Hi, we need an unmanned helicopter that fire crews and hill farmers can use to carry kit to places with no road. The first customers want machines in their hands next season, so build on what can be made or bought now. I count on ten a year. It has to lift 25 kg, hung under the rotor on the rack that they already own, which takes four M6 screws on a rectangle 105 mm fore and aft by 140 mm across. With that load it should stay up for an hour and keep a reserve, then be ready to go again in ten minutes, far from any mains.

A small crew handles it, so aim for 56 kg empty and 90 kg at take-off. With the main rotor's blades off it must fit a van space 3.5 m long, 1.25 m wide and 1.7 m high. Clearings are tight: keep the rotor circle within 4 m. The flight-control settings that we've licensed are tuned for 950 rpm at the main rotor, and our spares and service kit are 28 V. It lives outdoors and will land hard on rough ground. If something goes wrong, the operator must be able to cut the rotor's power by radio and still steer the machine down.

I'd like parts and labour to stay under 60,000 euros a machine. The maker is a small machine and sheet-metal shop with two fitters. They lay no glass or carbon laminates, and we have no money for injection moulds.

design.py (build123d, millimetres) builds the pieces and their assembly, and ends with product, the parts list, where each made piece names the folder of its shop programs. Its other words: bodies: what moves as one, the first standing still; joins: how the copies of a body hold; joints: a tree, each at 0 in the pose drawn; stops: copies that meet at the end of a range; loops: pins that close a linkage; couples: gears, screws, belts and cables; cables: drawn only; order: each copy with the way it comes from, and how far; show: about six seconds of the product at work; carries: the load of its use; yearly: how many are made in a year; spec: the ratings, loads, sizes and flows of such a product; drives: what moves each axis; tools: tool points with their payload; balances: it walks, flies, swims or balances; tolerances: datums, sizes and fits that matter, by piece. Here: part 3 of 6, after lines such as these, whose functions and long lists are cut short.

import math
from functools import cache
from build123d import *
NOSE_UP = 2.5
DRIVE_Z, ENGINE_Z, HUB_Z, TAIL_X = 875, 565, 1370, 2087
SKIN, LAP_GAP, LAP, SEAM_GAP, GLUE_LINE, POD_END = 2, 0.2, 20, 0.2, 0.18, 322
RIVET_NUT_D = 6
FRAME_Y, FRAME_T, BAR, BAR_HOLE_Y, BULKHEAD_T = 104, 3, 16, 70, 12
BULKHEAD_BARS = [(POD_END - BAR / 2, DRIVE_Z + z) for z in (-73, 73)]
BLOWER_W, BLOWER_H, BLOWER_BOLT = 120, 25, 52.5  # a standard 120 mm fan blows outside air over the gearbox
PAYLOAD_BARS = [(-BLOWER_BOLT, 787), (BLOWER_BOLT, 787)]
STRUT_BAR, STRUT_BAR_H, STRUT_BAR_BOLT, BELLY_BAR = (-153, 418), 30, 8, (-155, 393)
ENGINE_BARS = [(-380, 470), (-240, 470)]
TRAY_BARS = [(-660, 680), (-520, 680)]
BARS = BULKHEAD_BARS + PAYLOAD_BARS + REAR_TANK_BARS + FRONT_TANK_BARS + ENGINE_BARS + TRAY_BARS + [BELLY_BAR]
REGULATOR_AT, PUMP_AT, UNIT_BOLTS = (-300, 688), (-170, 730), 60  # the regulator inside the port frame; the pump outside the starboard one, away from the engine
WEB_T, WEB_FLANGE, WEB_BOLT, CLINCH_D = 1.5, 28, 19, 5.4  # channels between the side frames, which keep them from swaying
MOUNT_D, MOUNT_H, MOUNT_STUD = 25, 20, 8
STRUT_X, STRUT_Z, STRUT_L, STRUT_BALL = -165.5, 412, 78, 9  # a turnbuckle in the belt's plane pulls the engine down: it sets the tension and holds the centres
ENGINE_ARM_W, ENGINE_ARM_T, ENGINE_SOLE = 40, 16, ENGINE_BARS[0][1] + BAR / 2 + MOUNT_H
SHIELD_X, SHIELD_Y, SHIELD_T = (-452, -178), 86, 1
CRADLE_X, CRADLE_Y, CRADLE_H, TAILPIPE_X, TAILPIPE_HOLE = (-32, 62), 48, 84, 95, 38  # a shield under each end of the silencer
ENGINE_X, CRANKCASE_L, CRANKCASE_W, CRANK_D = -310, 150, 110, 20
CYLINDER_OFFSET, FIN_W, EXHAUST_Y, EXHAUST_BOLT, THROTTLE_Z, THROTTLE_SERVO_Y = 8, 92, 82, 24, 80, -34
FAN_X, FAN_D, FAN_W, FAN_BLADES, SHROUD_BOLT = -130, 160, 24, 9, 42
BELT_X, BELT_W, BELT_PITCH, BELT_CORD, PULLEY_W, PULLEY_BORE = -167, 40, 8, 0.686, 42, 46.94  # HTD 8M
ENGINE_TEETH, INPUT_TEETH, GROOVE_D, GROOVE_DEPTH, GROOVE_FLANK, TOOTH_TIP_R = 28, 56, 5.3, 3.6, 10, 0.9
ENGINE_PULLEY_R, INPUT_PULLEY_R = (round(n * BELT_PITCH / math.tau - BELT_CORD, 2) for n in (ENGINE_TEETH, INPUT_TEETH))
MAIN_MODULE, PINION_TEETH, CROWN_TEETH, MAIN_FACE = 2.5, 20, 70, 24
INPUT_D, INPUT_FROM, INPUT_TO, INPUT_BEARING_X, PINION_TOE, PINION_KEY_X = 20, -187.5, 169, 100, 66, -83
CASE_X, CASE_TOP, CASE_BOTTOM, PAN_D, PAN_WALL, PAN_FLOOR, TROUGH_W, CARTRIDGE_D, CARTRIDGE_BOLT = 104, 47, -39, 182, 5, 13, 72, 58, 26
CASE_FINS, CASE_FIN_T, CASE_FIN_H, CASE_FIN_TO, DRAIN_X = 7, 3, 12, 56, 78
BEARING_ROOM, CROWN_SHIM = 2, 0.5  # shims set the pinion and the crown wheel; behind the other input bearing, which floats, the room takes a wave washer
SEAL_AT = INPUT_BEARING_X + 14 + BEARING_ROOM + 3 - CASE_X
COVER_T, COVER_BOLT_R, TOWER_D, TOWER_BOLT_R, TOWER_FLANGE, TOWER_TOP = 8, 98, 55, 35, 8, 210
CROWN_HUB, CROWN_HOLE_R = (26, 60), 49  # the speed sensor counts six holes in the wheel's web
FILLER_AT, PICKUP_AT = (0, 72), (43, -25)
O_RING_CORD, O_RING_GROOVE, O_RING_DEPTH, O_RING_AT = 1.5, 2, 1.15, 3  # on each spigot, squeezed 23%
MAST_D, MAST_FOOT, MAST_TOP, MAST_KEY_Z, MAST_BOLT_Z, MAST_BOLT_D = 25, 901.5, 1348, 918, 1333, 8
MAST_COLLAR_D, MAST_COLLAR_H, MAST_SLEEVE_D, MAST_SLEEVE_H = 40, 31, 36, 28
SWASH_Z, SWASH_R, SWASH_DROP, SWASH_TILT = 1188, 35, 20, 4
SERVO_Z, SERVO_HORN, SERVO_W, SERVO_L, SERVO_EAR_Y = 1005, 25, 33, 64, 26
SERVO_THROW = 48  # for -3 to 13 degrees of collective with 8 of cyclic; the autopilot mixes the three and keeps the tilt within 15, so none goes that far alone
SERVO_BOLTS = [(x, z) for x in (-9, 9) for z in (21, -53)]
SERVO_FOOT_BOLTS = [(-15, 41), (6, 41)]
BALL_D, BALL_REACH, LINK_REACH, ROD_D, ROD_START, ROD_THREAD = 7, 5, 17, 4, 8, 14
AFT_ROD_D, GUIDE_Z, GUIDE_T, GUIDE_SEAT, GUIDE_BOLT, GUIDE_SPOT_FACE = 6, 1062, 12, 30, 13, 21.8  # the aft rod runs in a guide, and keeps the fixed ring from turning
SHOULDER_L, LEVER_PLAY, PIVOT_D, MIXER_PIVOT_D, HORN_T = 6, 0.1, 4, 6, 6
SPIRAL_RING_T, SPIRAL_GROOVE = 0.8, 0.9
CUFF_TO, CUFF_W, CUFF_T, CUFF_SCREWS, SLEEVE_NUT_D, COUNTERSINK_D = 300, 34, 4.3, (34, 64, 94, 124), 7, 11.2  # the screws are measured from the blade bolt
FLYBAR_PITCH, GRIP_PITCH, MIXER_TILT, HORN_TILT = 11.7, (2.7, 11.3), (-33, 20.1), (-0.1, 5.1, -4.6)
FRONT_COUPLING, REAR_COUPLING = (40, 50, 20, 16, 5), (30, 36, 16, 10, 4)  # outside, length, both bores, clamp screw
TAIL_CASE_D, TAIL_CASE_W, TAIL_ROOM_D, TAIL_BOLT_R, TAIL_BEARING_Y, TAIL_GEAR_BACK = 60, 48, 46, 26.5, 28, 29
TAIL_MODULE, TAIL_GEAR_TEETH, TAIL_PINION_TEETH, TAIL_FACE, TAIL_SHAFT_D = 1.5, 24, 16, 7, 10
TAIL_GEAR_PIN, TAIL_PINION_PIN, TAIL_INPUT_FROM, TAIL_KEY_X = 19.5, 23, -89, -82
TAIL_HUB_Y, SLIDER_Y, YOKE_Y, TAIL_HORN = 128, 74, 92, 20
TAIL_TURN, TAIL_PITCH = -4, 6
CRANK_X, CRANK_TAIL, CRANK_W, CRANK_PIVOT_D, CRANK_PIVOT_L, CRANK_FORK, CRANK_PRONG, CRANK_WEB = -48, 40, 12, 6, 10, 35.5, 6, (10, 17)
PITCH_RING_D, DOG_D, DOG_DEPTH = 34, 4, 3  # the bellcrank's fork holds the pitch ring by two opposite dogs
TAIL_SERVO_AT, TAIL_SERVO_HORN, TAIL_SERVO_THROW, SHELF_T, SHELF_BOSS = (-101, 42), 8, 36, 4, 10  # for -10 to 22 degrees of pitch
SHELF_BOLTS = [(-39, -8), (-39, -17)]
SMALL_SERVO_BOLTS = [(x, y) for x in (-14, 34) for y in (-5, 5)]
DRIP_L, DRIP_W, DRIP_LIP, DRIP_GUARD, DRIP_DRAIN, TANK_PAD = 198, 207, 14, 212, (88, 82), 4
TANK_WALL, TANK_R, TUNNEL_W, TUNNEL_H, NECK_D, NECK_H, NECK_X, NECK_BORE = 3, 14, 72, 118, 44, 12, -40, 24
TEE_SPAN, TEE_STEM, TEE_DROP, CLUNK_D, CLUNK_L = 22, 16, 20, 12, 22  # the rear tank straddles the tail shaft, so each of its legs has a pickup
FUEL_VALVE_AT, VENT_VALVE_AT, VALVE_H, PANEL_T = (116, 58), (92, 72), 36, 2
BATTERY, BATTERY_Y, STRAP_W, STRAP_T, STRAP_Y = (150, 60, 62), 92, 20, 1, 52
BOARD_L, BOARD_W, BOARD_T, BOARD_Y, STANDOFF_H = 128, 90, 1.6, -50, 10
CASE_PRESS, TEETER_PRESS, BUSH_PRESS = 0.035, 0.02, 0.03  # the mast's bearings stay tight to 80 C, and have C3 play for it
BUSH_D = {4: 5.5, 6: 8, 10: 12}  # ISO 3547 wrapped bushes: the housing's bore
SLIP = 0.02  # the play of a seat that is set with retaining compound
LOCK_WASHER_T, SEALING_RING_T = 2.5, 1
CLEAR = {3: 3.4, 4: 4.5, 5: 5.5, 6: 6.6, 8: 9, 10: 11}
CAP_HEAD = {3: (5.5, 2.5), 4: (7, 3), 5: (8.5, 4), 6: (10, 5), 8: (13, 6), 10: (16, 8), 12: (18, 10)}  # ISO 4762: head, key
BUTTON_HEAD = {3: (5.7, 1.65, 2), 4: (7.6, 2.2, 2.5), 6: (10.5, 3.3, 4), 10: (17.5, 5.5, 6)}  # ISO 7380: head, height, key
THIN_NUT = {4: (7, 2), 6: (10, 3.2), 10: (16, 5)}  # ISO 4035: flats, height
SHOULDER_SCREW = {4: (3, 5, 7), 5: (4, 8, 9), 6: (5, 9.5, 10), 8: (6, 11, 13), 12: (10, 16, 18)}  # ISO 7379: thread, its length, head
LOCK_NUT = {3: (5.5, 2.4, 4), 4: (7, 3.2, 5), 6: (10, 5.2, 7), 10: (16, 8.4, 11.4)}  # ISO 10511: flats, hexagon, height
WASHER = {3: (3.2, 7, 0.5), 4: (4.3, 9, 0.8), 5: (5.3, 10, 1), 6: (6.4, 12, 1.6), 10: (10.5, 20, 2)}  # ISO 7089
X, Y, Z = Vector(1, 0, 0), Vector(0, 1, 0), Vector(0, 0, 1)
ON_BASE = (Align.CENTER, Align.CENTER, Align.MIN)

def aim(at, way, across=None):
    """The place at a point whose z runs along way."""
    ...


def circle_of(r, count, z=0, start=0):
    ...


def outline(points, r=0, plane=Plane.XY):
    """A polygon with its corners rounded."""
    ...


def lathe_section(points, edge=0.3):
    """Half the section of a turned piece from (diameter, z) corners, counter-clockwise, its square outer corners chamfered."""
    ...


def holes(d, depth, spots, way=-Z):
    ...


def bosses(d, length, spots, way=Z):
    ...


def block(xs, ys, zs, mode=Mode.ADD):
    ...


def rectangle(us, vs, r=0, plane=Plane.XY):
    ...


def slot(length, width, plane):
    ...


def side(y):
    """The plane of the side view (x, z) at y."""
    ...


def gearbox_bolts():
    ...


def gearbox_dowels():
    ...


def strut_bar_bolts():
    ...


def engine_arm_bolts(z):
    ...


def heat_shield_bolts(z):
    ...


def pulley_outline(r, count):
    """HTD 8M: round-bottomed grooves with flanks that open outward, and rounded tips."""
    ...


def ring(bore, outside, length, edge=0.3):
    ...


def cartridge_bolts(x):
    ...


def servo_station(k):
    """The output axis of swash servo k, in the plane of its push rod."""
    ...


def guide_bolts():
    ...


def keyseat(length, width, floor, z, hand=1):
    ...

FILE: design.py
def make_tail_servo_shelf():
    (x, y), wall, top = TAIL_SERVO_AT, TAIL_CASE_W / 2, SHELF_T / 2
    with BuildPart() as shelf:
        with BuildSketch(Plane.XY.offset(-top)) as plan:
            Polygon((-46, wall), (-32, wall), (-32, 42), (CRANK_X + 8, 58), (CRANK_X + 8, SLIDER_Y + 7), (CRANK_X - 8, SLIDER_Y + 7), (-68, y + 15), (x - 20, y + 15), (x - 20, y - 10.2), (-46, y - 10.2), align=None)
            fillet([v for v in plan.vertices() if v.Y > wall + 1], 3.2)
        extrude(amount=SHELF_T)
        block((-46, -32), (wall, wall + 4.5), (-22, -top))
        extrude(rectangle((x - 10.3, x + 30.3), (0, y + 10.3), 2.8), SHELF_T, both=True, mode=Mode.SUBTRACT)
        bosses(CRANK_W, SHELF_BOSS, [(CRANK_X, SLIDER_Y, top)], -Z)
        holes(5, SHELF_BOSS, [(CRANK_X, SLIDER_Y, top)])
        holes(3, SHELF_T, [(x + u, y + v, top) for u, v in SMALL_SERVO_BOLTS])
        holes(CLEAR[4], 5, [(u, wall, z) for u, z in SHELF_BOLTS], Y)
    return shelf.part


# ---------------------------------------------------------------- bought parts
def hexagon(flats, z):
    with BuildSketch(Plane.XY.offset(z)) as sketch:
        RegularPolygon(flats / 2, 6, major_radius=False)
    return sketch.sketch


def make_cap_screw(d, length):
    head, key = CAP_HEAD[d]
    with BuildPart() as screw:
        revolve(lathe_section([(0, -length), (d, -length), (d, 0), (head, 0), (head, 0.9 * d), (head - 0.2 * d, d), (0, d)], 0), Axis.Z)
        extrude(hexagon(key, d), -0.55 * d, mode=Mode.SUBTRACT)
    return screw.part


def make_button_screw(d, length):
    head, high, key = BUTTON_HEAD[d]
    with BuildPart() as screw:
        revolve(lathe_section([(0, -length), (d, -length), (d, 0), (head, 0), (head, 0.15 * high), (0.8 * head, 0.65 * high), (0.45 * head, high), (0, high)], 0), Axis.Z)
        extrude(hexagon(key, high), -0.7 * high, mode=Mode.SUBTRACT)
    return screw.part


def make_shoulder_screw(d, shoulder, length=None):
    """z = 0 is where the shoulder seats; length is the thread's."""
    (m, usual, head), top = SHOULDER_SCREW[d], shoulder + 0.75 * d
    length = length or usual
    with BuildPart() as screw:
        revolve(lathe_section([(0, -length), (m, -length), (m, 0), (d - 0.04, 0), (d - 0.04, shoulder), (head, shoulder), (head, top), (0, top)], 0), Axis.Z)
        extrude(hexagon(d / 2, top), -2, mode=Mode.SUBTRACT)
    return screw.part


def make_set_screw(d, length):
    with BuildPart() as screw:
        bosses(d, length, [(0, 0, 0)], -Z)
        extrude(hexagon(d / 2, 0), -d / 2, mode=Mode.SUBTRACT)
    return screw.part


def make_dog_screw():
    """ISO 4028 M6 x 16; z = 0 is the end of the dog."""
    with BuildPart() as screw:
        revolve(lathe_section([(0, 0), (DOG_D, 0), (DOG_D, 3.2), (6, 4), (6, 16), (0, 16)], 0), Axis.Z)
        extrude(hexagon(3, 16), -3, mode=Mode.SUBTRACT)
    return screw.part


def make_countersunk(d, length, thread_d=0):
    """An ISO 10642 M5 screw, or the sleeve nut that it goes into; z = 0 is the head's top."""
    with BuildPart() as screw:
        revolve(lathe_section([(0, -length), (d, -length), (d, (d - COUNTERSINK_D) / 2), (COUNTERSINK_D, 0), (0, 0)], 0), Axis.Z)
        extrude(hexagon(3, 0), -2, mode=Mode.SUBTRACT)
        if thread_d:
            holes(thread_d, 15, [(0, 0, -length)], Z)
    return screw.part


def make_wrapped_bush(d, length):
    return ring(d + 0.03, BUSH_D[d] + BUSH_PRESS, length, 0.2)


def make_circlip(groove, thickness, width, lug, hand):
    """As it lies in its groove; hand: 1 on a shaft, -1 in a bore."""
    with BuildPart() as clip:
        for reach, start, sweep in ((width, 20, 320), (lug, 15, 30), (lug, -45, 30)):
            revolve(rectangle((groove / 2, groove / 2 + hand * reach), (0, thickness), 0, Plane.XZ.rotated((0, 0, start))), Axis.Z, sweep)
        holes(1.5, thickness, [X.rotate(Axis.Z, angle) * (groove / 2 + hand * lug / 2) for angle in (-30, 30)], Z)
    return clip.part


def make_spiral_ring(floor, edge, _):
    return ring(*sorted((floor, edge)), SPIRAL_RING_T, 0)


def make_lock_nut(d):
    flats, nut_h, high = LOCK_NUT[d]
    with BuildPart() as nut:
        extrude(hexagon(flats, 0), nut_h)
        bosses(0.92 * flats, high, [(0, 0, 0)])
        holes(d, high, [(0, 0, 0)], Z)
    return nut.part


def make_thin_nut(d):
    flats, high = THIN_NUT[d]
    with BuildPart() as nut:
        extrude(hexagon(flats, 0), high)
        holes(d, high, [(0, 0, 0)], Z)
    return nut.part


def make_o_ring(bore):
    with BuildPart() as seal:
        Torus((bore + O_RING_CORD) / 2, O_RING_CORD / 2)
    return seal.part


def make_pin(d, length, way=Z):
    with BuildPart() as pin:
        bosses(d, length, [(0, 0, 0)], way)
    return pin.part


def make_key(width, height, length):
    with BuildPart() as key:
        extrude(slot(length, width, Plane((0, 0, 0), x_dir=Z, z_dir=X)), height)
    return key.part


def raceway(d, outside, width, play=0):
    """Where the inner ring meets the shields and the balls, which are drawn with the outer ring."""
    land, groove = (d + share * (outside - d) + play for share in (0.32, 0.18))
    return [(land, 0.3), (land, 0.3 * width), (groove, width / 2), (land, 0.7 * width), (land, width - 0.3)]


def make_inner_ring(d, outside, width):
    track = raceway(d, outside, width)
    with BuildPart() as race:
        revolve(lathe_section([(d, 0), (track[0][0], 0), *track[1:-1], (track[0][0], width), (d, width)], 0), Axis.Z)
    return race.part


def make_outer_ring(d, outside, width):
    lip = outside - 0.3 * (outside - d)
    with BuildPart() as race:
        revolve(lathe_section([(lip, 0.3), (lip, 0), (outside, 0), (outside, width), (lip, width), (lip, width - 0.3), *raceway(d, outside, width, 0.04)[::-1]], 0.2), Axis.Z)
    return race.part


def make_thrust_race(d, outside, high):
    """The housing washer with the caged balls."""
    with BuildPart() as race:
        revolve(lathe_section([(d + 0.3, 0), (outside, 0), (outside, 0.3 * high), (outside - 2, 0.3 * high), (outside - 2, 0.7 * high - 0.03), (d + 2, 0.7 * high - 0.03), (d + 2, 0.3 * high), (d + 0.3, 0.3 * high)], 0), Axis.Z)
    return race.part


def make_thrust_washer(d, outside, high):
    with BuildPart() as washer:
        revolve(rectangle((d / 2, outside / 2 - 0.1), (0.7 * high, high), 0, Plane.XZ), Axis.Z)
    return washer.part


SHAFT_SEAL_D = 25  # shaft diameter
SHAFT_SEAL_OD = 40  # outer diameter, of the housing's bore
SHAFT_SEAL_W = 7  # width
SHAFT_SEAL_DUST = 0  # dust lips: 0 for type A, 1 for type AS


def make_shaft_seal_seal():
    r, h, w = SHAFT_SEAL_D / 2, (SHAFT_SEAL_OD - SHAFT_SEAL_D) / 2, SHAFT_SEAL_W  # h is the room between shaft and housing
    ring = [(0.93, 0), (1, 0.1), (1, 0.9), (0.93, 1), (0.76, 1), (0.72, 0.95), (0.72, 0.28)]
    # the lip touches the shaft at 0.72 of the width: steep (45 deg) on the oil side, shallow (25 deg) on the air side
    lip = [(0.3, 0.28), (0.25, 0.42), (0.3, 0.56), (0.3, 0.76), (0.36, 0.8), (0.36, 0.88), (0.3, 0.95), (0.23, 0.95), (0, 0.72), (0.205, 0.28), (0.22, 0)]
    with BuildPart() as seal:
        with BuildSketch(Plane.XZ):
            with BuildLine():
                Polyline(*[(r + a * h, b * w) for a, b in ring], *[(r + a * w, b * w) for a, b in lip], close=True)
            make_face()
            with Locations((r + 0.34 * w, 0.66 * w)):
                Circle(0.07 * w)  # the garter spring, in its groove, a little to the air side of the edge
            if SHAFT_SEAL_DUST:
                with BuildLine():
                    Polyline(*[(r + a * w, b * w) for a, b in [(0.25, 0.02), (0.25, 0.2), (0, 0.1), (0, 0.04)]], close=True)
                make_face()
        revolve(axis=Axis.Z)
    return seal.part


THRUST_BALL_BEARING_BORE = 17  # bore of the shaft washer
THRUST_BALL_BEARING_OD = 30  # outside diameter of the housing washer
THRUST_BALL_BEARING_H = 9  # height
THRUST_BALL_BEARING_HB = 18  # bore of the housing washer, clear of the shaft
THRUST_BALL_BEARING_R = 0.3  # smallest corner radius of the washers
THRUST_BALL_BEARING_BALL = 4.762  # ball diameter
THRUST_BALL_BEARING_N = 13  # balls


def thrust_ball_bearing_helper(bore, outside):
    with BuildPart() as washer:
        Cylinder(outside / 2, (THRUST_BALL_BEARING_H - 0.55 * THRUST_BALL_BEARING_BALL) / 2, align=(Align.CENTER, Align.CENTER, Align.MIN))
        Cylinder(bore / 2, THRUST_BALL_BEARING_H, mode=Mode.SUBTRACT)
        fillet(washer.edges().filter_by(GeomType.CIRCLE).group_by(Axis.Z)[0], THRUST_BALL_BEARING_R)
        with Locations((0, 0, THRUST_BALL_BEARING_H / 2 + 0.02 * THRUST_BALL_BEARING_BALL - 0.02)):
            Torus((THRUST_BALL_BEARING_BORE + THRUST_BALL_BEARING_OD) / 4, 0.52 * THRUST_BALL_BEARING_BALL, mode=Mode.SUBTRACT)  # the groove that the balls run in
    return washer.part


def make_thrust_ball_bearing_housing_washer():
    return thrust_ball_bearing_helper(THRUST_BALL_BEARING_HB, THRUST_BALL_BEARING_OD)


def make_thrust_ball_bearing_balls():
    with BuildPart() as balls:
        Cylinder((THRUST_BALL_BEARING_BORE + THRUST_BALL_BEARING_OD) / 4 + 0.58 * THRUST_BALL_BEARING_BALL, 0.35 * THRUST_BALL_BEARING_BALL)  # the cage
        Cylinder((THRUST_BALL_BEARING_BORE + THRUST_BALL_BEARING_OD) / 4 - 0.58 * THRUST_BALL_BEARING_BALL, THRUST_BALL_BEARING_H, mode=Mode.SUBTRACT)
        with PolarLocations((THRUST_BALL_BEARING_BORE + THRUST_BALL_BEARING_OD) / 4, THRUST_BALL_BEARING_N):
            Sphere(THRUST_BALL_BEARING_BALL / 2)
    return Pos(0, 0, THRUST_BALL_BEARING_H / 2) * balls.part


def make_thrust_ball_bearing_shaft_washer():
    return Location((0, 0, THRUST_BALL_BEARING_H), (180, 0, 0)) * thrust_ball_bearing_helper(THRUST_BALL_BEARING_BORE, THRUST_BALL_BEARING_OD - 0.2)


def make_swash_ball():
    with BuildPart() as ball:
        Sphere(15.5)
        Box(40, 40, 14, mode=Mode.INTERSECT)
        Cylinder(MAST_D / 2 + 0.03, 20, mode=Mode.SUBTRACT)
    return ball.part


def make_swash_ball_seat():
    with BuildPart() as seat:
        Cylinder(17.5, 8)
        Sphere(15.55, mode=Mode.SUBTRACT)
    return seat.part


def make_link_ball():
    with BuildPart() as ball:
        Sphere(BALL_D / 2)
        Cylinder(2.1, 2 * BALL_REACH)
        Cylinder(1.55, 2 * BALL_REACH, mode=Mode.SUBTRACT)
    return ball.part


def make_ball_link():
    """The eye lies about z, the shank along x."""
    with BuildPart() as link:
        Cylinder(5.2, 2.8)
        block((0, 8), (-2.5, 2.5), (-1.4, 1.4))
        bosses(6.4, LINK_REACH - 6, [(6, 0, 0)], X)
        Sphere(BALL_D / 2 + 0.04, mode=Mode.SUBTRACT)
        holes(ROD_D, LINK_REACH - 6.4, [(LINK_REACH, 0, 0)], -X)
    return link.part


def bevel_gear(module, teeth, mate, face, body, phase):
    """A straight bevel gear about z with its cone's apex at the origin; body: (diameter, z) corners from behind the heel round to the toe."""
    cone, length = math.atan2(teeth, mate), module * math.hypot(teeth, mate) / 2
    along, up = Vector(math.sin(cone), 0, math.cos(cone)), Vector(math.cos(cone), 0, -math.sin(cone))
    pitch_r, toe = length * math.tan(cone), 1 - face / length
    base_r = pitch_r * math.cos(math.radians(20))
    involute = lambda r: math.tan(a := math.acos(min(base_r / r, 1))) - a
    flank = []
    for rise in (-1.25, 1.2) if teeth > 2 * mate else (-1.25, -0.45, 0.3, 1.2):
        r = pitch_r + rise * module
        half = (math.pi / 4 + 0.03) * module / pitch_r + involute(r) - involute(pitch_r)
        flank.append(along * length + up * (r * math.cos(half) - pitch_r) + Y * (r * math.sin(half)))
    gap = flank + [Vector(p.X, -p.Y, p.Z) for p in flank[::-1]]
    cutter = Solid.make_loft([Wire.make_polygon([p * share for p in gap]) for share in (toe - 0.03, 1.03)], True)
    tip, root = along * length + up * module, along * length - up * (2 * module)
    with BuildPart() as gear:
        revolve(lathe_section([(2 * p.X, p.Z) for p in ((along * length - up * (1.4 * module)) * toe, tip * toe, tip, root)] + body, 0), Axis.Z)
        add([cutter.rotate(Axis.Z, 360 * (k + phase) / teeth) for k in range(teeth)], mode=Mode.SUBTRACT)
    return gear.part


def make_crown_wheel():
    low, high = CROWN_HUB[0], CROWN_HUB[1] - CROWN_SHIM
    with BuildPart() as wheel:
        add(bevel_gear(MAIN_MODULE, CROWN_TEETH, PINION_TEETH, MAIN_FACE, [(164, 33), (44, 33), (44, high - 2), (31, high - 2), (31, high), (MAST_D, high), (MAST_D, low), (44, low), (50, 27), (118, 27)], 0))
        block((-MAST_D / 2 - 3.3, MAST_D / 2 + 3.3), (-4, 4), CROWN_HUB, Mode.SUBTRACT)
        holes(16, high, circle_of(CROWN_HOLE_R, 6), Z)
    return wheel.part


def make_bevel_pinion():
    back = INPUT_BEARING_X
    with BuildPart() as pinion:
        add(bevel_gear(MAIN_MODULE, PINION_TEETH, CROWN_TEETH, MAIN_FACE, [(36, 90), (36, back - 2), (28, back - 2), (28, back), (INPUT_D, back), (INPUT_D, PINION_TOE), (28, PINION_TOE)], 0.5))
        block((0, INPUT_D / 2 + 2.8), (-3, 3), (0, back), Mode.SUBTRACT)
    return pinion.part


def make_tail_bevel_gear():
    back = TAIL_GEAR_BACK
    with BuildPart() as gear:
        add(bevel_gear(TAIL_MODULE, TAIL_GEAR_TEETH, TAIL_PINION_TEETH, TAIL_FACE, [(17, 15), (17, back - 5), (13, back - 5), (13, back), (TAIL_SHAFT_D, back), (TAIL_SHAFT_D, 9.5)], TAIL_TURN * -TAIL_PINION_TEETH / 360))
        holes(3, 20, [(0, -10, TAIL_GEAR_PIN)], Y)
    return gear.part


def make_tail_bevel_pinion():
    back = TAIL_BEARING_Y
    with BuildPart() as pinion:
        add(bevel_gear(TAIL_MODULE, TAIL_PINION_TEETH, TAIL_GEAR_TEETH, TAIL_FACE, [(17, 20), (17, back - 1), (13, back - 1), (13, back), (TAIL_SHAFT_D, back), (TAIL_SHAFT_D, 12.5), (13, 12.5)], 0.5))
        holes(3, 20, [(-10, 0, TAIL_PINION_PIN)], X)
    return pinion.part


def make_freewheel():
    with BuildPart() as unit:
        add(ring(INPUT_D, 47, PULLEY_W))
        block((0, INPUT_D / 2 + 2.8), (-3, 3), (0, PULLEY_W), Mode.SUBTRACT)
    return unit.part


def clamp_screws(outside, length, front, rear, d):
    return [((outside + front) / 4, 3, z) for z in (8, length - 8)]


def make_coupling(outside, length, front, rear, d, keyed=False):
    half, seats = length / 2, clamp_screws(outside, length, front, rear, d)
    with BuildPart() as coupling:
        revolve(lathe_section([(front, 0), (outside, 0), (outside, half - 3), (outside - 2, half - 3), (outside - 2, half + 3), (outside, half + 3), (outside, length), (rear, length), (rear, half), (front, half)]), Axis.Z)
        for hub in ((0, half - 3), (half + 3, length)):
            block((0, outside), (-0.75, 0.75), hub, Mode.SUBTRACT)
        holes(CAP_HEAD[d][0] + 0.5, outside, seats, Y)
        holes(CLEAR[d], 3, seats, -Y)
        holes(d, outside, seats, -Y)
        if keyed:
            block((-rear / 2 - 1.4, 0), (-1.5, 1.5), (half, length), Mode.SUBTRACT)
    return coupling.part


def make_drive_belt():
    """About the engine's pulley, the input pulley along y; the teeth are left out"""
    span = DRIVE_Z - ENGINE_Z
    lean = math.asin((INPUT_PULLEY_R - ENGINE_PULLEY_R) / span)
    with BuildPart() as belt:
        with BuildSketch():
            for back, mode in ((2.4, Mode.ADD), (0.03, Mode.SUBTRACT)):
                small, large = ENGINE_PULLEY_R + back, INPUT_PULLEY_R + back
                a, b = (small * math.cos(lean), -small * math.sin(lean)), (large * math.cos(lean), span - large * math.sin(lean))
                with BuildLine():
                    Line(a, b)
                    ThreePointArc(b, (0, span + large), (-b[0], b[1]))
                    Line((-b[0], b[1]), (-a[0], a[1]))
                    ThreePointArc((-a[0], a[1]), (0, -small), a)
                make_face(mode=mode)
        extrude(amount=BELT_W / 2, both=True)
    return belt.part


def exhaust_ports():
    return [Vector(hand * CYLINDER_OFFSET, hand * EXHAUST_Y, -FIN_W / 2 - 6) for hand in (-1, 1)]


def exhaust_bolts():
    return [port + X * x for port in exhaust_ports() for x in (-EXHAUST_BOLT, EXHAUST_BOLT)]


def make_engine():
    half, wide, sole = CRANKCASE_L / 2, CRANKCASE_W / 2, ENGINE_SOLE - ENGINE_Z
    with BuildPart() as engine:
        extrude(rectangle((-wide, wide), (-wide, wide), 16, Plane.YZ), half, both=True)
        bosses(90, 42, [(-half, 0, 0)], -X)  # starter-generator
        for hand in (-1, 1):
            x = hand * CYLINDER_OFFSET
            bosses(68, 176, [(x, 0, 0)], Y * hand)
            bosses(22, 202, [(x, 0, 0)], Y * hand)  # plug cap
            for y in range(70, 180, 13):
                extrude(rectangle((x - FIN_W / 2, x + FIN_W / 2), (-FIN_W / 2, FIN_W / 2), 18, side(hand * y)), 1.5, both=True)
        for port in exhaust_ports():
            block((port.X - 32, port.X + 32), (port.Y - 15, port.Y + 15), (port.Z, -20))
        for x, _ in ENGINE_BARS:
            block((x - ENGINE_X - 11, x - ENGINE_X + 9), (-BAR_HOLE_Y - 12, BAR_HOLE_Y + 12), (sole, sole + 10))
            block((x - ENGINE_X - 5, x - ENGINE_X + 5), (-35, 35), (sole, 0))
            bosses(16, -wide - sole, [(x - ENGINE_X, 0, sole)])
            holes(CLEAR[6], 10, [(x - ENGINE_X, y, sole) for y in (-BAR_HOLE_Y, BAR_HOLE_Y)], Z)
        block((-22, 40), (-22, 22), (0, THROTTLE_Z + 20))  # throttle body
        bosses(40, 10, [(0, 0, THROTTLE_Z + 20)])
        for x, _ in SMALL_SERVO_BOLTS[::2]:
            block((x - 3.5, x + 3.5), (THROTTLE_SERVO_Y - 8, 0), (THROTTLE_Z - 9, THROTTLE_Z + 9))
        holes(32, 50, [(0, 0, THROTTLE_Z + 30)])
        holes(6.1, 44, [(0, -22, THROTTLE_Z)], Y)
        holes(CRANK_D + 0.1, 400, [(-200, 0, 0)], X)
        holes(22, 20, exhaust_ports(), Z)
        for d, depth, spots, way in engine_threads():
            holes(d, depth, spots, way)
    return engine.part


def engine_threads():
    return [(5, 14, [(-CRANKCASE_L / 2, y, z) for y in (-SHROUD_BOLT, SHROUD_BOLT) for z in (-SHROUD_BOLT, SHROUD_BOLT)], X), (5, 14, exhaust_bolts(), Z), (8, 14, engine_arm_bolts(ENGINE_SOLE - ENGINE_Z), Z),
            (3, 10, [(x, THROTTLE_SERVO_Y - 8, THROTTLE_Z + z) for x, z in SMALL_SERVO_BOLTS], Y)]


def crank_ends():
    return FAN_X - FAN_W, BELT_X - ENGINE_X + PULLEY_W / 2 + 2.5


def make_crankshaft():
    (front, rear), collar = crank_ends(), CRANKCASE_L / 2 + 0.2
    with BuildPart() as crank:
        bosses(CRANK_D, rear - front, [(0, 0, front)])
        bosses(30, 6.8, [(0, 0, collar)])
        bosses(30, -FAN_X - collar - 42, [(0, 0, FAN_X)])
        for hand in (-1, 1):
            block((hand * 8.5, hand * 20), (-20, 20), (front, FAN_X), Mode.SUBTRACT)
        keyseat(28, 6, CRANK_D / 2 - 3.5, 100)
        holes(8, 22, [(0, 0, front)], Z)
        holes(8, 22, [(0, 0, rear)])
    return crank.part


def make_clutch_hub():
    with BuildPart() as hub:
        bosses(104, 26, [(0, 0, 86)])
        with PolarLocations(45, 3):
            Box(40, 8, 300, mode=Mode.SUBTRACT)
        bosses(30, crank_ends()[1] + 0.5 - 82, [(0, 0, 82)])
        holes(CRANK_D, 200, [(0, 0, 0)], Z)
        block((0, CRANK_D / 2 + 2.8), (-3, 3), (0, 200), Mode.SUBTRACT)
    return hub.part


def make_clutch_drum():
    start, d = BELT_X - ENGINE_X - PULLEY_W / 2, 2 * ENGINE_PULLEY_R
    end = start + PULLEY_W
    with BuildPart() as drum:
        revolve(lathe_section([(104, 84), (110, 84), (110, 117), (d + 10, 117), (d + 10, start), (d - 10, start), (d - 10, end), (d + 10, end), (d + 10, end + 2), (30, end + 2), (30, 113), (104, 113)], 0), Axis.Z)
        extrude(Pos(0, 0, start) * pulley_outline(ENGINE_PULLEY_R, ENGINE_TEETH), PULLEY_W, Z)
        holes(30, PULLEY_W, [(0, 0, start)], Z)
    return drum.part


def make_throttle_valve():
    with BuildPart() as valve:
        bosses(6, 46, [(0, -24, 0)], Y)
        bosses(11, 10.8, [(0, THROTTLE_SERVO_Y + 1, 0)], Y)
        Cylinder(15.7, 1.2)
        holes(6, 4, [(0, THROTTLE_SERVO_Y + 1, 0)], Y)
    return valve.part


def make_air_filter():
    with BuildPart() as can:
        revolve(lathe_section([(40, 0), (48, 0), (48, 12), (76, 12), (66, 48), (0, 48), (0, 44), (40, 44)], 1), Axis.Z)
    return can.part


def make_silencer():
    axis = -143
    with BuildPart() as silencer:
        bosses(70, 260, [(-130, 0, axis)], X)
        fillet(silencer.edges().filter_by(GeomType.CIRCLE), 12)
        bosses(24, 72, [(TAILPIPE_X, 0, axis)], -Z)
        for port in exhaust_ports():
            with BuildLine() as header:
                FilletPolyline(port, (port.X, port.Y, axis), (port.X, port.Y / 4, axis), radius=36)
            with BuildSketch(Plane(port)):
                Circle(13)
            sweep(path=header.wire())
            extrude(slot(62, 30, Plane(port)), -6)
        holes(CLEAR[5], 6, exhaust_bolts())
        holes(22, 30, exhaust_ports())
        holes(21, 60, [(TAILPIPE_X, 0, axis - 72)], Z)
    return silencer.part


def make_rubber_mount():
    with BuildPart() as mount:
        revolve(lathe_section([(0, -MOUNT_STUD), (6, -MOUNT_STUD), (6, 0), (MOUNT_D, 0), (MOUNT_D, 2), (MOUNT_D - 3, MOUNT_H / 2), (MOUNT_D, MOUNT_H - 2), (MOUNT_D, MOUNT_H), (0, MOUNT_H)], 0), Axis.Z)
        holes(6, 9, [(0, 0, MOUNT_H)])
    return mount.part


def make_belt_strut():
    """Two rod ends with their balls along x, and the sleeve between its lock nuts."""
    with BuildPart() as strut:
        bosses(6, STRUT_L, [(0, 0, 0)])
        extrude(hexagon(11, STRUT_L / 2), 13, both=True)
        extrude(hexagon(THIN_NUT[6][0], STRUT_L / 2), 13 + THIN_NUT[6][1], both=True)
        for d, width in ((20, 6.6), (9, STRUT_BALL)):
            bosses(d, width, [(-width / 2, 0, z) for z in (0, STRUT_L)], X)
        holes(6.05, STRUT_BALL, [(-STRUT_BALL / 2, 0, z) for z in (0, STRUT_L)], X)
    return strut.part


def make_wave_washer():
    """Three waves, as squeezed."""
    thickness, wave = 0.6, (BEARING_ROOM - 0.6) / 2
    rims = [Edge.make_spline([(x, y, wave + wave * math.cos(3 * math.atan2(y, x))) for x, y, _ in circle_of(d / 2, 36)], periodic=True) for d in (39.2, 46.6)]
    with BuildPart() as washer:
        extrude(Face.make_surface_from_curves(*rims), thickness, Z)
    return washer.part


def blower_bolts(z):
    return [(x, y, z) for x in (-BLOWER_BOLT, BLOWER_BOLT) for y in (-BLOWER_BOLT, BLOWER_BOLT)]


def make_gearbox_fan():
    """The blades are left out"""
    with BuildPart() as fan:
        extrude(rectangle((-BLOWER_W / 2, BLOWER_W / 2), (-BLOWER_W / 2, BLOWER_W / 2), 6), BLOWER_H, Z)
        holes(BLOWER_W - 4, BLOWER_H, [(0, 0)], Z)
        bosses(44, BLOWER_H, [(0, 0)])
        with PolarLocations(BLOWER_W / 3, 4, 45):
            Box(BLOWER_W / 3, 5, 4, align=ON_BASE)
        holes(CLEAR[4], BLOWER_H, blower_bolts(0), Z)
    return fan.part


def make_valve(length, width, barbs):
    """A valve for a panel, which lies under z = 0."""
    with BuildPart() as valve:
        extrude(rectangle((-length / 2, length / 2), (-width / 2, width / 2), 6), VALVE_H - 12, Z)
        bosses(6, VALVE_H, [(0, y) for y in barbs])
        bosses(10, 18, [(0, 0)], -Z)
        holes(4.5, 20, [(0, y, VALVE_H) for y in barbs])
        holes(5, 20, [(0, 0, -18)], Z)
    return valve.part

def make_clinch_nut():
    with BuildPart() as nut:
        revolve(lathe_section([(4, -0.9), (CLINCH_D, -0.9), (CLINCH_D, 0), (7.9, 0), (7.9, 2), (4, 2)], 0), Axis.Z)
    return nut.part


def make_tank_pad():
    with BuildPart() as pad:
        Box(STRAP_W, 2 * BAR_HOLE_Y - 14, TANK_PAD, align=ON_BASE)
    return pad.part


def make_swash_servo():
    with BuildPart() as case:
        extrude(rectangle((-SERVO_W / 2, SERVO_W / 2), (16 - SERVO_L, 16), 3.5, side(13)), 66, Y)
        extrude(rectangle((-15, 15), (-58, 26), 3, side(SERVO_EAR_Y)), 4, -Y)
        holes(8.1, 12, [(0, 13, 0)], Y)
        holes(CLEAR[4], 4, [(x, SERVO_EAR_Y, z) for x, z in SERVO_BOLTS], -Y)
    return case.part


def make_swash_servo_horn():
    with BuildPart() as horn:
        extrude(slot(SERVO_HORN + 9, 9, Plane((-SERVO_HORN / 2, BALL_REACH, 0), x_dir=X, z_dir=Y)), HORN_T)
        bosses(16, 7.8, [(0, BALL_REACH, 0)], Y)
        bosses(8, 19.8, [(0, BALL_REACH, 0)], Y)
        holes(3, HORN_T, [(-SERVO_HORN, BALL_REACH, 0)], Y)
    return horn.part


def make_small_servo():
    with BuildPart() as case:
        extrude(rectangle((-10, 30), (-10, 10), 3), 38, -Z)
        extrude(rectangle((-17.5, 37.5), (-9, 9), 2, Plane.XY.offset(-8)), 3, -Z)
        holes(6.1, 8, [(0, 0, 0)])
        holes(CLEAR[3], 3, [(x, y, -8) for x, y in SMALL_SERVO_BOLTS])
    return case.part


def make_small_servo_output(horn):
    with BuildPart() as output:
        bosses(6, 12.8, [(0, 0, -7.8)])
        if horn:
            extrude(slot(horn + 9, 9, Plane((horn / 2, 0, 0.2))), HORN_T)
            holes(3, HORN_T, [(horn, 0, 0.2)], Z)
    return output.part


def make_plug(d, length, flats, high):
    with BuildPart() as plug:
        extrude(hexagon(flats, 0), min(high, 6))
        bosses(0.7 * flats, high, [(0, 0, 0)])
        bosses(d, length, [(0, 0, 0)], -Z)
    return plug.part


def make_tank_cap():
    with BuildPart() as cap:
        revolve(lathe_section([(5, -10), (NECK_BORE + 1, -10), (NECK_BORE + 1, 0), (34, 0), (34, 12), (0, 12), (0, 9), (5, 9)], 0.5), Axis.Z)
        bosses(6, 52, [(0, -26, 6)], Y)
        holes(4.5, 52, [(0, -26, 6)], Y)
    return cap.part


def make_pickup_tee():
    with BuildPart() as tee:
        bosses(5.4, TEE_STEM + 3, [(0, 0, -3)])
        bosses(4, TEE_SPAN, [(0, -TEE_SPAN / 2, 0)], Y)
        holes(4, TEE_STEM + 2, [(0, 0, TEE_STEM)])
        holes(3, TEE_SPAN, [(0, -TEE_SPAN / 2, 0)], Y)
    return tee.part


def make_fuel_clunk():
    """z = 0 is the tip of the hose's nipple."""
    with BuildPart() as clunk:
        revolve(lathe_section([(3, 0), (4, 0), (4, 7), (CLUNK_D, 7), (CLUNK_D, CLUNK_L), (3, CLUNK_L)], 1), Axis.Z)
    return clunk.part


def make_strap(length, height, corner, bars):
    """A band round a tank or a battery and the two cross members under it."""
    reach = (bars[1][0] - bars[0][0] + BAR) / 2
    with BuildPart() as strap:
        with BuildSketch(Plane.XZ):
            for out, mode in ((STRAP_T, Mode.ADD), (0, Mode.SUBTRACT)):
                half = [(reach + 0.8 * out, -BAR - out), (length / 2 + out, 0), (length / 2 + out, height + out)]
                face = outline(half + [(-x, z) for x, z in half[::-1]]).faces()[0]
                add(face.fillet_2d(corner + out, face.vertices().group_by(Axis.Y)[-1]), mode=mode)
        extrude(amount=STRAP_W / 2, both=True)
    return strap.part


def make_unit(length, width, height, tapped_base=False):
    """The case of a battery or an electronic unit."""
    with BuildPart() as unit:
        Box(length, width, height, align=ON_BASE)
        fillet(unit.edges().group_by(Axis.Z)[-1] + unit.edges().filter_by(Axis.Z), 3)
        if tapped_base:
            holes(4, 10, [(x, 0, 0) for x in (-UNIT_BOLTS / 2, UNIT_BOLTS / 2)], Z)
    return unit.part


def make_fuel_pump():
    with BuildPart() as pump:
        block((-38, 38), (-10, 10), (0, 14))
        bosses(30, 84, [(-42, 0, 27)], X)
        bosses(7, 108, [(-54, 0, 27)], X)
        holes(4, 10, [(x, 0, 0) for x in (-UNIT_BOLTS / 2, UNIT_BOLTS / 2)], Z)
    return pump.part


def make_rivet_nut():
    """As set, from the shell's outer face inward."""
    d = RIVET_NUT_D
    with BuildPart() as nut:
        revolve(lathe_section([(4, 0.1), (d, 0.1), (d, SKIN + 0.2), (d + 2, SKIN + 0.6), (d + 2, SKIN + 1.2), (d, SKIN + 1.6), (d, 8), (4, 8)], 0), Axis.Z)
    return nut.part


def make_standoff():
    with BuildPart() as standoff:
        extrude(hexagon(5.5, 0), STANDOFF_H)
        holes(3, STANDOFF_H, [(0, 0, 0)], Z)
    return standoff.part


def make_toggle_switch():
    """z = 0 is the back of the panel."""
    with BuildPart() as switch:
        block((-6.5, 6.5), (-6.5, 6.5), (-12, 0))
        bosses(6, 10, [(0, 0, 0)])
        bosses(3, 21, [(0, 0, 0)])
    return switch.part


def make_boom_connector():
    """A mated plug and socket in a clip; z = 0 is the frame."""
    with BuildPart() as pair:
        block((-10, 10), (-6, 6), (0, 5))
        bosses(10, 60, [(-30, 0, 7)], X)
    return pair.part


# ---------------------------------------------------------------- where each copy goes, in the order of assembly
AIR = Rot(0, NOSE_UP, 0)
FLOOR, HERE = AIR.inverse(), Location()
HALF_TURNS = (HERE, Rot(0, 0, 180))
places, bodies, joins, joints, loops, order = {}, {"frame": []}, [], [], [], []


def spot(frame, *at):
    return (frame * Pos(Vector(*at))).position


def heading(frame, way):
    return spot(frame, way) - frame.position


def world(v):
    return [round(c, 5) for c in spot(AIR, v)]


def fit(piece, body, *frames):
    """Places copies of a piece on a body, and gives their names."""
    names = [f"{piece}-{len(places.get(piece, [])) + k + 1}" for k in range(len(frames))]
    places.setdefault(piece, []).extend(AIR * frame for frame in frames)
    bodies.setdefault(body, []).extend(names)
    return names


def put(names, way=None, travel=40):
    return {"put": names, "from": world(way.normalized()), "travel": travel} if way is not None else {"put": names}


def lead(names, *moves):
    return {"put": names, "path": [world(move) for move in moves]}


def group(name, steps, *moves):
    return [{"group": name, "steps": steps}, lead(["@" + name], *moves)]


def join(how, first, *others):
    joins.extend([a, b, how] for a in first for other in others for b in other)


def screws(piece, body, frame, spots, way, travel=30):
    return put(fit(piece, body, *[frame * aim(at, way) for at in spots]), heading(frame, way), travel)


def joint(name, kind, on, moves, frame, axis, **more):
    joints.append({"name": name, "type": kind, "on": on, "moves": moves, "at": world(frame.position), "axis": world(heading(frame, axis)), **more})


def bearing(size, frame, shaft_body, shaft, housing_body, housing, seat="press"):
    inner, outer = fit(f"Bearing {size} inner ring", shaft_body, frame), fit(f"Bearing {size} outer ring", housing_body, frame)
    join("glue", inner, shaft)  # retaining compound
    if seat:
        join(seat, outer, housing)
    return inner + outer


def locked_screw(piece, d, body, frame, travel=30):
    """A screw in a shaft's end, on a wedge-lock washer."""
    return [screws(f"Lock washer M{d}", body, frame, [(0, 0, 0)], Z, travel), screws(piece, body, frame, [(0, 0, LOCK_WASHER_T)], Z, travel)]


def bush(d, length, body, housing, frame):
    """A wrapped bush pressed into its housing, down the z of a frame at its middle."""
    names = fit(f"Bush {d}x{length}", body, frame * Pos(0, 0, -length / 2))
    join("press", names, housing)
    return put(names, heading(frame, Z), 15)


def retaining_ring(piece, body, grooved, frame, travel=15):
    names = fit(piece, body, frame)
    join("snap", names, grooved)
    return put(names, heading(frame, Z), travel)


def fitted_bolt(d, shoulder, body, frame, grip):
    """A shoulder screw with its head's seat at the frame, and a washer and a lock nut beyond what it grips."""
    m = SHOULDER_SCREW[d][0]
    return [screws(f"Shoulder screw {d}x{shoulder}", body, frame, [(0, 0, -shoulder)], Z, shoulder + 20),
            screws(f"Washer M{m}", body, frame, [(0, 0, -grip)], -Z, 20), screws(f"Lock nut M{m}", body, frame, [(0, 0, -grip - WASHER[m][2])], -Z, 20)]


def sealed_plug(piece, d, frame):
    return [screws(f"Sealing ring M{d}", "frame", frame, [(0, 0, 0)], Z), screws(piece, "frame", frame, [(0, 0, SEALING_RING_T)], Z)]


def o_ring(bore, shoulder):
    return screws(f"O-ring {bore - 2 * O_RING_CORD:g}", "frame", shoulder, [(0, 0, -O_RING_AT)], -Z)


def rod_nuts(body, a, b, reach=LINK_REACH):
    """The nuts that lock a rod in its two ends."""
    return [put(fit("Thin nut M4", body, aim(end, other - end) * Pos(0, 0, at)), end - other, 20) for end, other, at in ((a, b, LINK_REACH), (b, a, reach))]


def ball_end(link_body, body, frame, way, toward):
    """A ball screwed to a body, and the link on it: the two copies, and the step of the screw."""
    at, stud = frame.position, heading(frame, way)
    along = (toward - at).normalized()
    pair = fit("Ball link", link_body, aim(at, stud - along * stud.dot(along), along)) + fit("Link ball", body, aim(at, stud))
    return pair, lambda piece="Cap screw M3x16": screws(piece, body, frame, [way * BALL_REACH], way, 22)


def ball_rod(name, piece, first, second):
    """A rod with a ball link at each end, each end given as body, place and the way its stud points."""
    a, b = first[1].position, second[1].position
    rod = fit(piece, name, aim((a + b) / 2, b - a))
    (near, near_screw), (far, far_screw) = ball_end(name, *first, b), ball_end(name, *second, a)
    joint(name, "ball", first[0], name, Pos(a), (b - a).normalized())
    loops.append({"between": [name, second[0]], "type": "ball", "at": world(b), "axis": world(heading(*second[1:]))})
    return [put(rod), *rod_nuts(name, a, b), put(near, a - b, 20), put(far, b - a, 20)], near_screw, far_screw


# Starboard frame and cross members
starboard_frame, port_frame = (fit("Side frame", "frame", side(y).location) for y in (FRAME_Y + FRAME_T, -FRAME_Y))
frame_screws = lambda spots, hand, piece="Cap screw M6x16": screws(piece, "frame", HERE, [(x, hand * (FRAME_Y + FRAME_T), z) for x, z in spots], Y * hand)
members = {(x, z): fit("Payload member" if (x, z) in PAYLOAD_BARS else "Cross member", "frame", Pos(x, 0, z) * Rot(0, 90 * ((x, z) in BULKHEAD_BARS), 0))[0] for x, z in BARS}
rubber_mounts = lambda bars: put(fit("Rubber mount", "frame", *[Pos(x, y, z + BAR / 2) for x, z in bars for y in (-BAR_HOLE_Y, BAR_HOLE_Y)]), Z)
first_bars = [bar for bar in BARS if bar not in ENGINE_BARS]
middle = lambda bars, y=0: Pos((bars[0][0] + bars[1][0]) / 2, y, bars[0][1] + BAR / 2)
order += [put(starboard_frame), put([members[bar] for bar in first_bars], -Y), frame_screws(first_bars, 1), rubber_mounts(TRAY_BARS),
          put(fit("Strut member", "frame", Pos(STRUT_BAR[0], 0, STRUT_BAR[1])), -Y), frame_screws(strut_bar_bolts(), 1),
          put(fit("Gearbox fan", "frame", middle(PAYLOAD_BARS)), Z), screws("Cap screw M4x35", "frame", middle(PAYLOAD_BARS), blower_bolts(BLOWER_H), Z, 40)]

# Main gearbox: case, input shaft, then the mast in its tower
GEARBOX, MAST = Pos(0, 0, DRIVE_Z), Pos(0, 0, MAST_FOOT)
INPUT = GEARBOX * aim((0, 0, 0), X, Z)
COVER = GEARBOX * Pos(0, 0, CASE_TOP + COVER_T)
key_at = lambda z: Pos(INPUT_D / 2 - 3.5, 0, z)
case, input_shaft = fit("Gearbox case", "frame", GEARBOX), fit("Input shaft", "input", INPUT)
pinion = fit("Bevel pinion", "input", GEARBOX * aim((0, 0, 0), -X, Z))
steps = [put(case), *group("input shaft", [put(input_shaft), put(fit("Key 6x6x28", "input", INPUT * key_at(PINION_KEY_X)), Z), put(pinion, -X, 140),
                                           put(fit("Input spacer", "input", INPUT * Pos(0, 0, -PINION_TOE)), X, 250)], X * -300)]
for hand in (-1, 1):
    end = GEARBOX * aim(X * (hand * CASE_X), X * hand, Z)
    cartridge, seal = fit("Bearing cartridge", "frame", end), fit("Shaft seal", "frame", end * aim(Z * (SEAL_AT + SHAFT_SEAL_W), -Z))
    join("press", seal, cartridge)
    rings = bearing("6204", end * Pos(0, 0, INPUT_BEARING_X - CASE_X), "input", input_shaft, "frame", cartridge, None)
    packing = fit("Wave washer" if hand > 0 else "Pinion shims", "frame", end * Pos(0, 0, INPUT_BEARING_X + 14 - CASE_X))
    steps += group(f"cartridge {hand + 2}", [put(cartridge), put(packing, X * -hand), put(rings, X * -hand), put(seal, X * hand), o_ring(CARTRIDGE_D, end)], X * (110 * hand))
    seal_sleeve = fit("Seal sleeve", "input", end * Pos(0, 0, INPUT_BEARING_X + 14 - CASE_X))
    join("glue", seal_sleeve, input_shaft)  # oil-tight
    steps += [screws("Cap screw M5x16", "frame", GEARBOX, cartridge_bolts(hand * (CASE_X + 6)), X * hand), put(seal_sleeve, X * hand, 90)]
PULLEY = INPUT * Pos(0, 0, BELT_X - PULLEY_W / 2)
pulley, freewheel = fit("Input pulley", "input", PULLEY), fit("Freewheel", "input", PULLEY)
COUPLING = INPUT * Pos(0, 0, -BELT_X - PULLEY_W / 2) * Rot(0, 0, -90)
front_coupling, front_clamps = fit("Front coupling", "input", COUPLING), [screws("Cap screw M5x12", "input", COUPLING, [at], Y) for at in clamp_screws(*FRONT_COUPLING)]
join("press", freewheel, pulley)
steps += [put(fit("Key 6x6x28", "input", INPUT * key_at(BELT_X)), Z), *group("pulley", [put(pulley), put(freewheel, -X, 60)], X * -60),
          put(fit("Shaft washer", "input", PULLEY * Pos(0, 0, -3)), -X), *locked_screw("Cap screw M8x20", 8, "input", PULLEY * aim(Z * -3, -Z)), put(front_coupling, X), front_clamps[0]]
cover, tower = fit("Gearbox cover", "frame", GEARBOX * Pos(0, 0, CASE_TOP)), fit("Mast tower", "frame", GEARBOX)
mast, crown = fit("Mast", "rotor", MAST), fit("Crown wheel", "rotor", GEARBOX)
mast_collar, mast_sleeve = fit("Mast collar", "rotor", GEARBOX * Pos(0, 0, TOWER_TOP)), fit("Mast sleeve", "rotor", GEARBOX * Pos(0, 0, TOWER_TOP + MAST_COLLAR_H))
join("glue", mast_sleeve, mast)
keys = [put(fit("Key 8x7x28", "rotor", turn * Pos(MAST_D / 2 - 4, 0, MAST_KEY_Z)), heading(turn, X)) for turn in HALF_TURNS]
steps += group("mast in tower", [
    put(tower), put(bearing("3005", GEARBOX * Pos(0, 0, CROWN_HUB[1]), "rotor", mast, "frame", tower), -Z), put(bearing("6005", GEARBOX * Pos(0, 0, TOWER_TOP - 12), "rotor", mast, "frame", tower), Z),
    o_ring(TOWER_D, COVER), put(cover, -Z), o_ring(PAN_D, GEARBOX * Pos(0, 0, CASE_TOP)), screws("Cap screw M5x16", "frame", COVER, circle_of(TOWER_BOLT_R, 6, TOWER_FLANGE, 30), Z),
    *group("mast", [put(mast), put(fit("Crown shim", "rotor", GEARBOX * Pos(0, 0, CROWN_HUB[1] - CROWN_SHIM)), -Z, 50), *keys, put(crown, -Z, 50), put(fit("Mast washer", "rotor", GEARBOX * Pos(0, 0, CROWN_HUB[0] - 4)), -Z),
                    *locked_screw("Button screw M10x25", 10, "rotor", GEARBOX * aim(Z * (CROWN_HUB[0] - 4), -Z))], Z * -450),
    put(mast_collar, Z, 280), *[screws("Set screw M6x8", "rotor", turn * GEARBOX, [(0, (MAST_D - SLIP) / 2 + 8, TOWER_TOP + 10)], Y) for turn in HALF_TURNS], put(mast_sleeve, Z, 250)], Z * 60)
steps += [screws("Cap screw M5x16", "frame", COVER, circle_of(COVER_BOLT_R, 6, 0, 30), Z), *sealed_plug("Breather plug", 10, COVER * Pos(FILLER_AT)),
          *sealed_plug("Rotor speed sensor", 8, COVER * Pos(PICKUP_AT)), *sealed_plug("Drain plug", 10, GEARBOX * aim((DRAIN_X, 0, CASE_BOTTOM), -Z))]
joint("main rotor", "hinge", "frame", "rotor", GEARBOX * Pos(0, 0, TOWER_TOP - 6), Z)
joint("input shaft", "hinge", "frame", "input", INPUT * Pos(0, 0, -INPUT_BEARING_X - 7), Z)

# Swash servos with their push rods
SWASH = Pos(0, 0, SWASH_Z) * Rot(SWASH_TILT, 0, 0)
FIXED_RING = SWASH * Rot(0, 0, -math.degrees(math.asin(SWASH_DROP * math.tan(math.radians(SWASH_TILT)) / SWASH_R)))
SWASH_SERVOS = ("aft swash servo", "starboard swash servo", "port swash servo")
swash_screws, last_links = [], []
steps += [put(fit("Rod guide", "frame", Pos(0, 0, GUIDE_Z)), X), screws("Button screw M4x16", "frame", GEARBOX, guide_bolts(), X)]
for k, name in enumerate(SWASH_SERVOS):
    station, rod_name = servo_station(k), name.replace("swash servo", "push rod")
    horn = station * Rot(0, HORN_TILT[k], 0)
    tip, top, out = horn * Pos(-SERVO_HORN, 0, 0), ("fixed swash ring", FIXED_RING * Rot(0, 0, 120 * k) * Pos(SWASH_R, 0, -SWASH_DROP), X), heading(station, -Y)
    joint(name, "hinge", "frame", name, station * Pos(0, 18, 0), Y, range=[-SERVO_THROW - HORN_TILT[k], SERVO_THROW - HORN_TILT[k]])
    servo = [put(fit("Swash servo", "frame", station) + fit("Swash servo horn", name, horn))]
    if k:
        rod_steps, horn_screw, ring_screw = ball_rod(rod_name, "Push rod", (name, tip, -Y), top)
        if heading(*top[1:]).Z > 0:
            last_links.append(rod_steps.pop())  # on the swashplate's high side
        servo += [*group(rod_name, rod_steps, out * 30), horn_screw()]
    else:
        up = top[1].position - tip.position
        link, ring_screw = ball_end(rod_name, *top, tip.position)
        joint(rod_name, "hinge", name, rod_name, tip, Y)
        loops.append({"between": [rod_name, top[0]], "type": "ball", "at": world(top[1].position), "axis": world(heading(*top[1:]))})
        eye = fit("Drag eye", rod_name, aim(tip.position, up, Y.cross(up)))
        servo += group(rod_name, [put(fit("Aft push rod", rod_name, aim(tip.position + up / 2, up))), *rod_nuts(rod_name, top[1].position, tip.position, LINK_REACH + 2),
                                  put(eye, -up), *[bush(PIVOT_D, 4, rod_name, eye, tip * aim(way * 2.7, way)) for way in (Y, -Y)], put(link, up)], out * 30)
        servo.append(screws("Shoulder screw 4x10", name, tip, [(0, BALL_REACH, 0)], -Y))
    steps += [put(fit("Servo bracket", "frame", station), Z, 120), screws("Cap screw M5x16", "frame", station, [(x, y, COVER.position.Z + 8 - SERVO_Z) for x, y in SERVO_FOOT_BOLTS], Z)]
    swash_screws.append((name, servo, station, ring_screw))
for name, servo, station, _ in swash_screws:
    steps += [*group(name, servo, heading(station, X) * 80), screws("Cap screw M4x12", "frame", station, [(x, SERVO_EAR_Y - 4, z) for x, z in SERVO_BOLTS], -Y, 14)]
dowels = {hand: fit("Dowel pin 4x12", "frame", *[aim((x, hand * (FRAME_Y + FRAME_T), z), Y * -hand) for x, z in gearbox_dowels()]) for hand in (-1, 1)}
join("press", case, *dowels.values())
order += [*group("gearbox", steps, Z * 200), put(dowels[1], Y), frame_screws(gearbox_bolts(), 1)]

# Engine with clutch, fan, throttle and silencer
ENGINE = Pos(ENGINE_X, 0, ENGINE_Z)
CRANK, THROTTLE = ENGINE * aim((0, 0, 0), X, Z), ENGINE * Pos(0, 0, THROTTLE_Z)
THROTTLE_SERVO = THROTTLE * aim((0, THROTTLE_SERVO_Y, 0), Y, X)
engine, crank, valve = fit("Engine", "frame", ENGINE), fit("Crankshaft", "crankshaft", CRANK), fit("Throttle valve", "throttle", THROTTLE)
clutch = fit("Clutch hub", "crankshaft", CRANK) + fit("Clutch drum with pulley", "crankshaft", CRANK)
throttle_servo = fit("Small servo", "frame", THROTTLE_SERVO) + fit("Small servo output", "throttle", THROTTLE_SERVO)
air_filter = fit("Air filter", "frame", THROTTLE * Pos(0, 0, 20))
join("press", valve, throttle_servo[1:])  # pushed on the servo's spline
join("clamp", air_filter, engine)
FAN = ENGINE * aim(X * FAN_X, -X, Z)
SHROUD, SHIELD = ENGINE * aim(X * (-CRANKCASE_L / 2), -X, Y), Pos(0, 0, ENGINE_BARS[0][1] - BAR / 2 - SHIELD_T)
steps = [put(engine + crank + valve), put(fit("Key 6x6x28", "crankshaft", CRANK * key_at(100)), Z), put(clutch, X, 100),
         put(fit("Engine arm", "frame", Pos(ENGINE_X, 0, ENGINE_SOLE)), -Z), screws("Cap screw M8x20", "frame", Pos(ENGINE_X, 0, ENGINE_SOLE), engine_arm_bolts(8 - ENGINE_ARM_T), -Z)]
for end, part in ((CRANK * Pos(0, 0, crank_ends()[1] + 0.5), []), (FAN * Pos(0, 0, FAN_W), [put(fit("Cooling fan", "crankshaft", FAN), -X, 40)])):
    fan_steps = [*part, put(fit("Shaft washer", "crankshaft", end), heading(end, Z), 20), *locked_screw("Cap screw M8x20", 8, "crankshaft", end * Pos(0, 0, 3))]
    steps += [] if part else fan_steps
steps += [put(throttle_servo, -Y), screws("Cap screw M3x8", "frame", THROTTLE_SERVO, [(x, y, -11) for x, y in SMALL_SERVO_BOLTS], -Z), put(air_filter, Z)]
belt, STRUT = fit("Drive belt", "frame", aim((BELT_X, 0, ENGINE_Z), X, Y)), Pos(STRUT_X, 0, STRUT_Z)
steps = [put([members[bar] for bar in ENGINE_BARS]), rubber_mounts(ENGINE_BARS), *group("engine", steps, Z * 100),
         screws("Cap screw M6x16", "frame", HERE, [(x, y, z + BAR / 2 + MOUNT_H + 10) for x, z in ENGINE_BARS for y in (-BAR_HOLE_Y, BAR_HOLE_Y)], Z),
         put(fit("Fan shroud", "frame", SHROUD), -X, 110), screws("Cap screw M5x16", "frame", SHROUD, [(x, y, 2.5) for x in (-SHROUD_BOLT, SHROUD_BOLT) for y in (-SHROUD_BOLT, SHROUD_BOLT)], Z), *fan_steps]
order += [*group("power unit", steps, Y * -350), frame_screws(ENGINE_BARS, 1),
          {"put": belt, "in_place": "wound"},  # slipped over the pulleys with the engine lifted
          put(fit("Belt strut", "frame", STRUT), -Y, 130), *[screws("Cap screw M6x25", "frame", STRUT, [way * (STRUT_BALL / 2) + Z * z], way) for way, z in ((-X, 0), (X, STRUT_L))],
          put(fit("Heat shield", "frame", SHIELD), -Z),
          put(fit("Silencer", "frame", ENGINE), -Z, 200), screws("Cap screw M5x16", "frame", ENGINE, [at - Z * 6 for at in exhaust_bolts()], -Z),
          put(fit("Silencer shield", "frame", *[SHIELD * Pos(x, 0, -CRADLE_H) * turn for (x, _), turn in zip(ENGINE_BARS[::-1], HALF_TURNS)]), -Z, 90),
          screws("Cap screw M6x10", "frame", SHIELD, heat_shield_bolts(-SHIELD_T), -Z)]
joint("engine", "hinge", "frame", "crankshaft", CRANK, Z)
joint("throttle", "hinge", "frame", "throttle", THROTTLE_SERVO, Z, range=[0, 80])
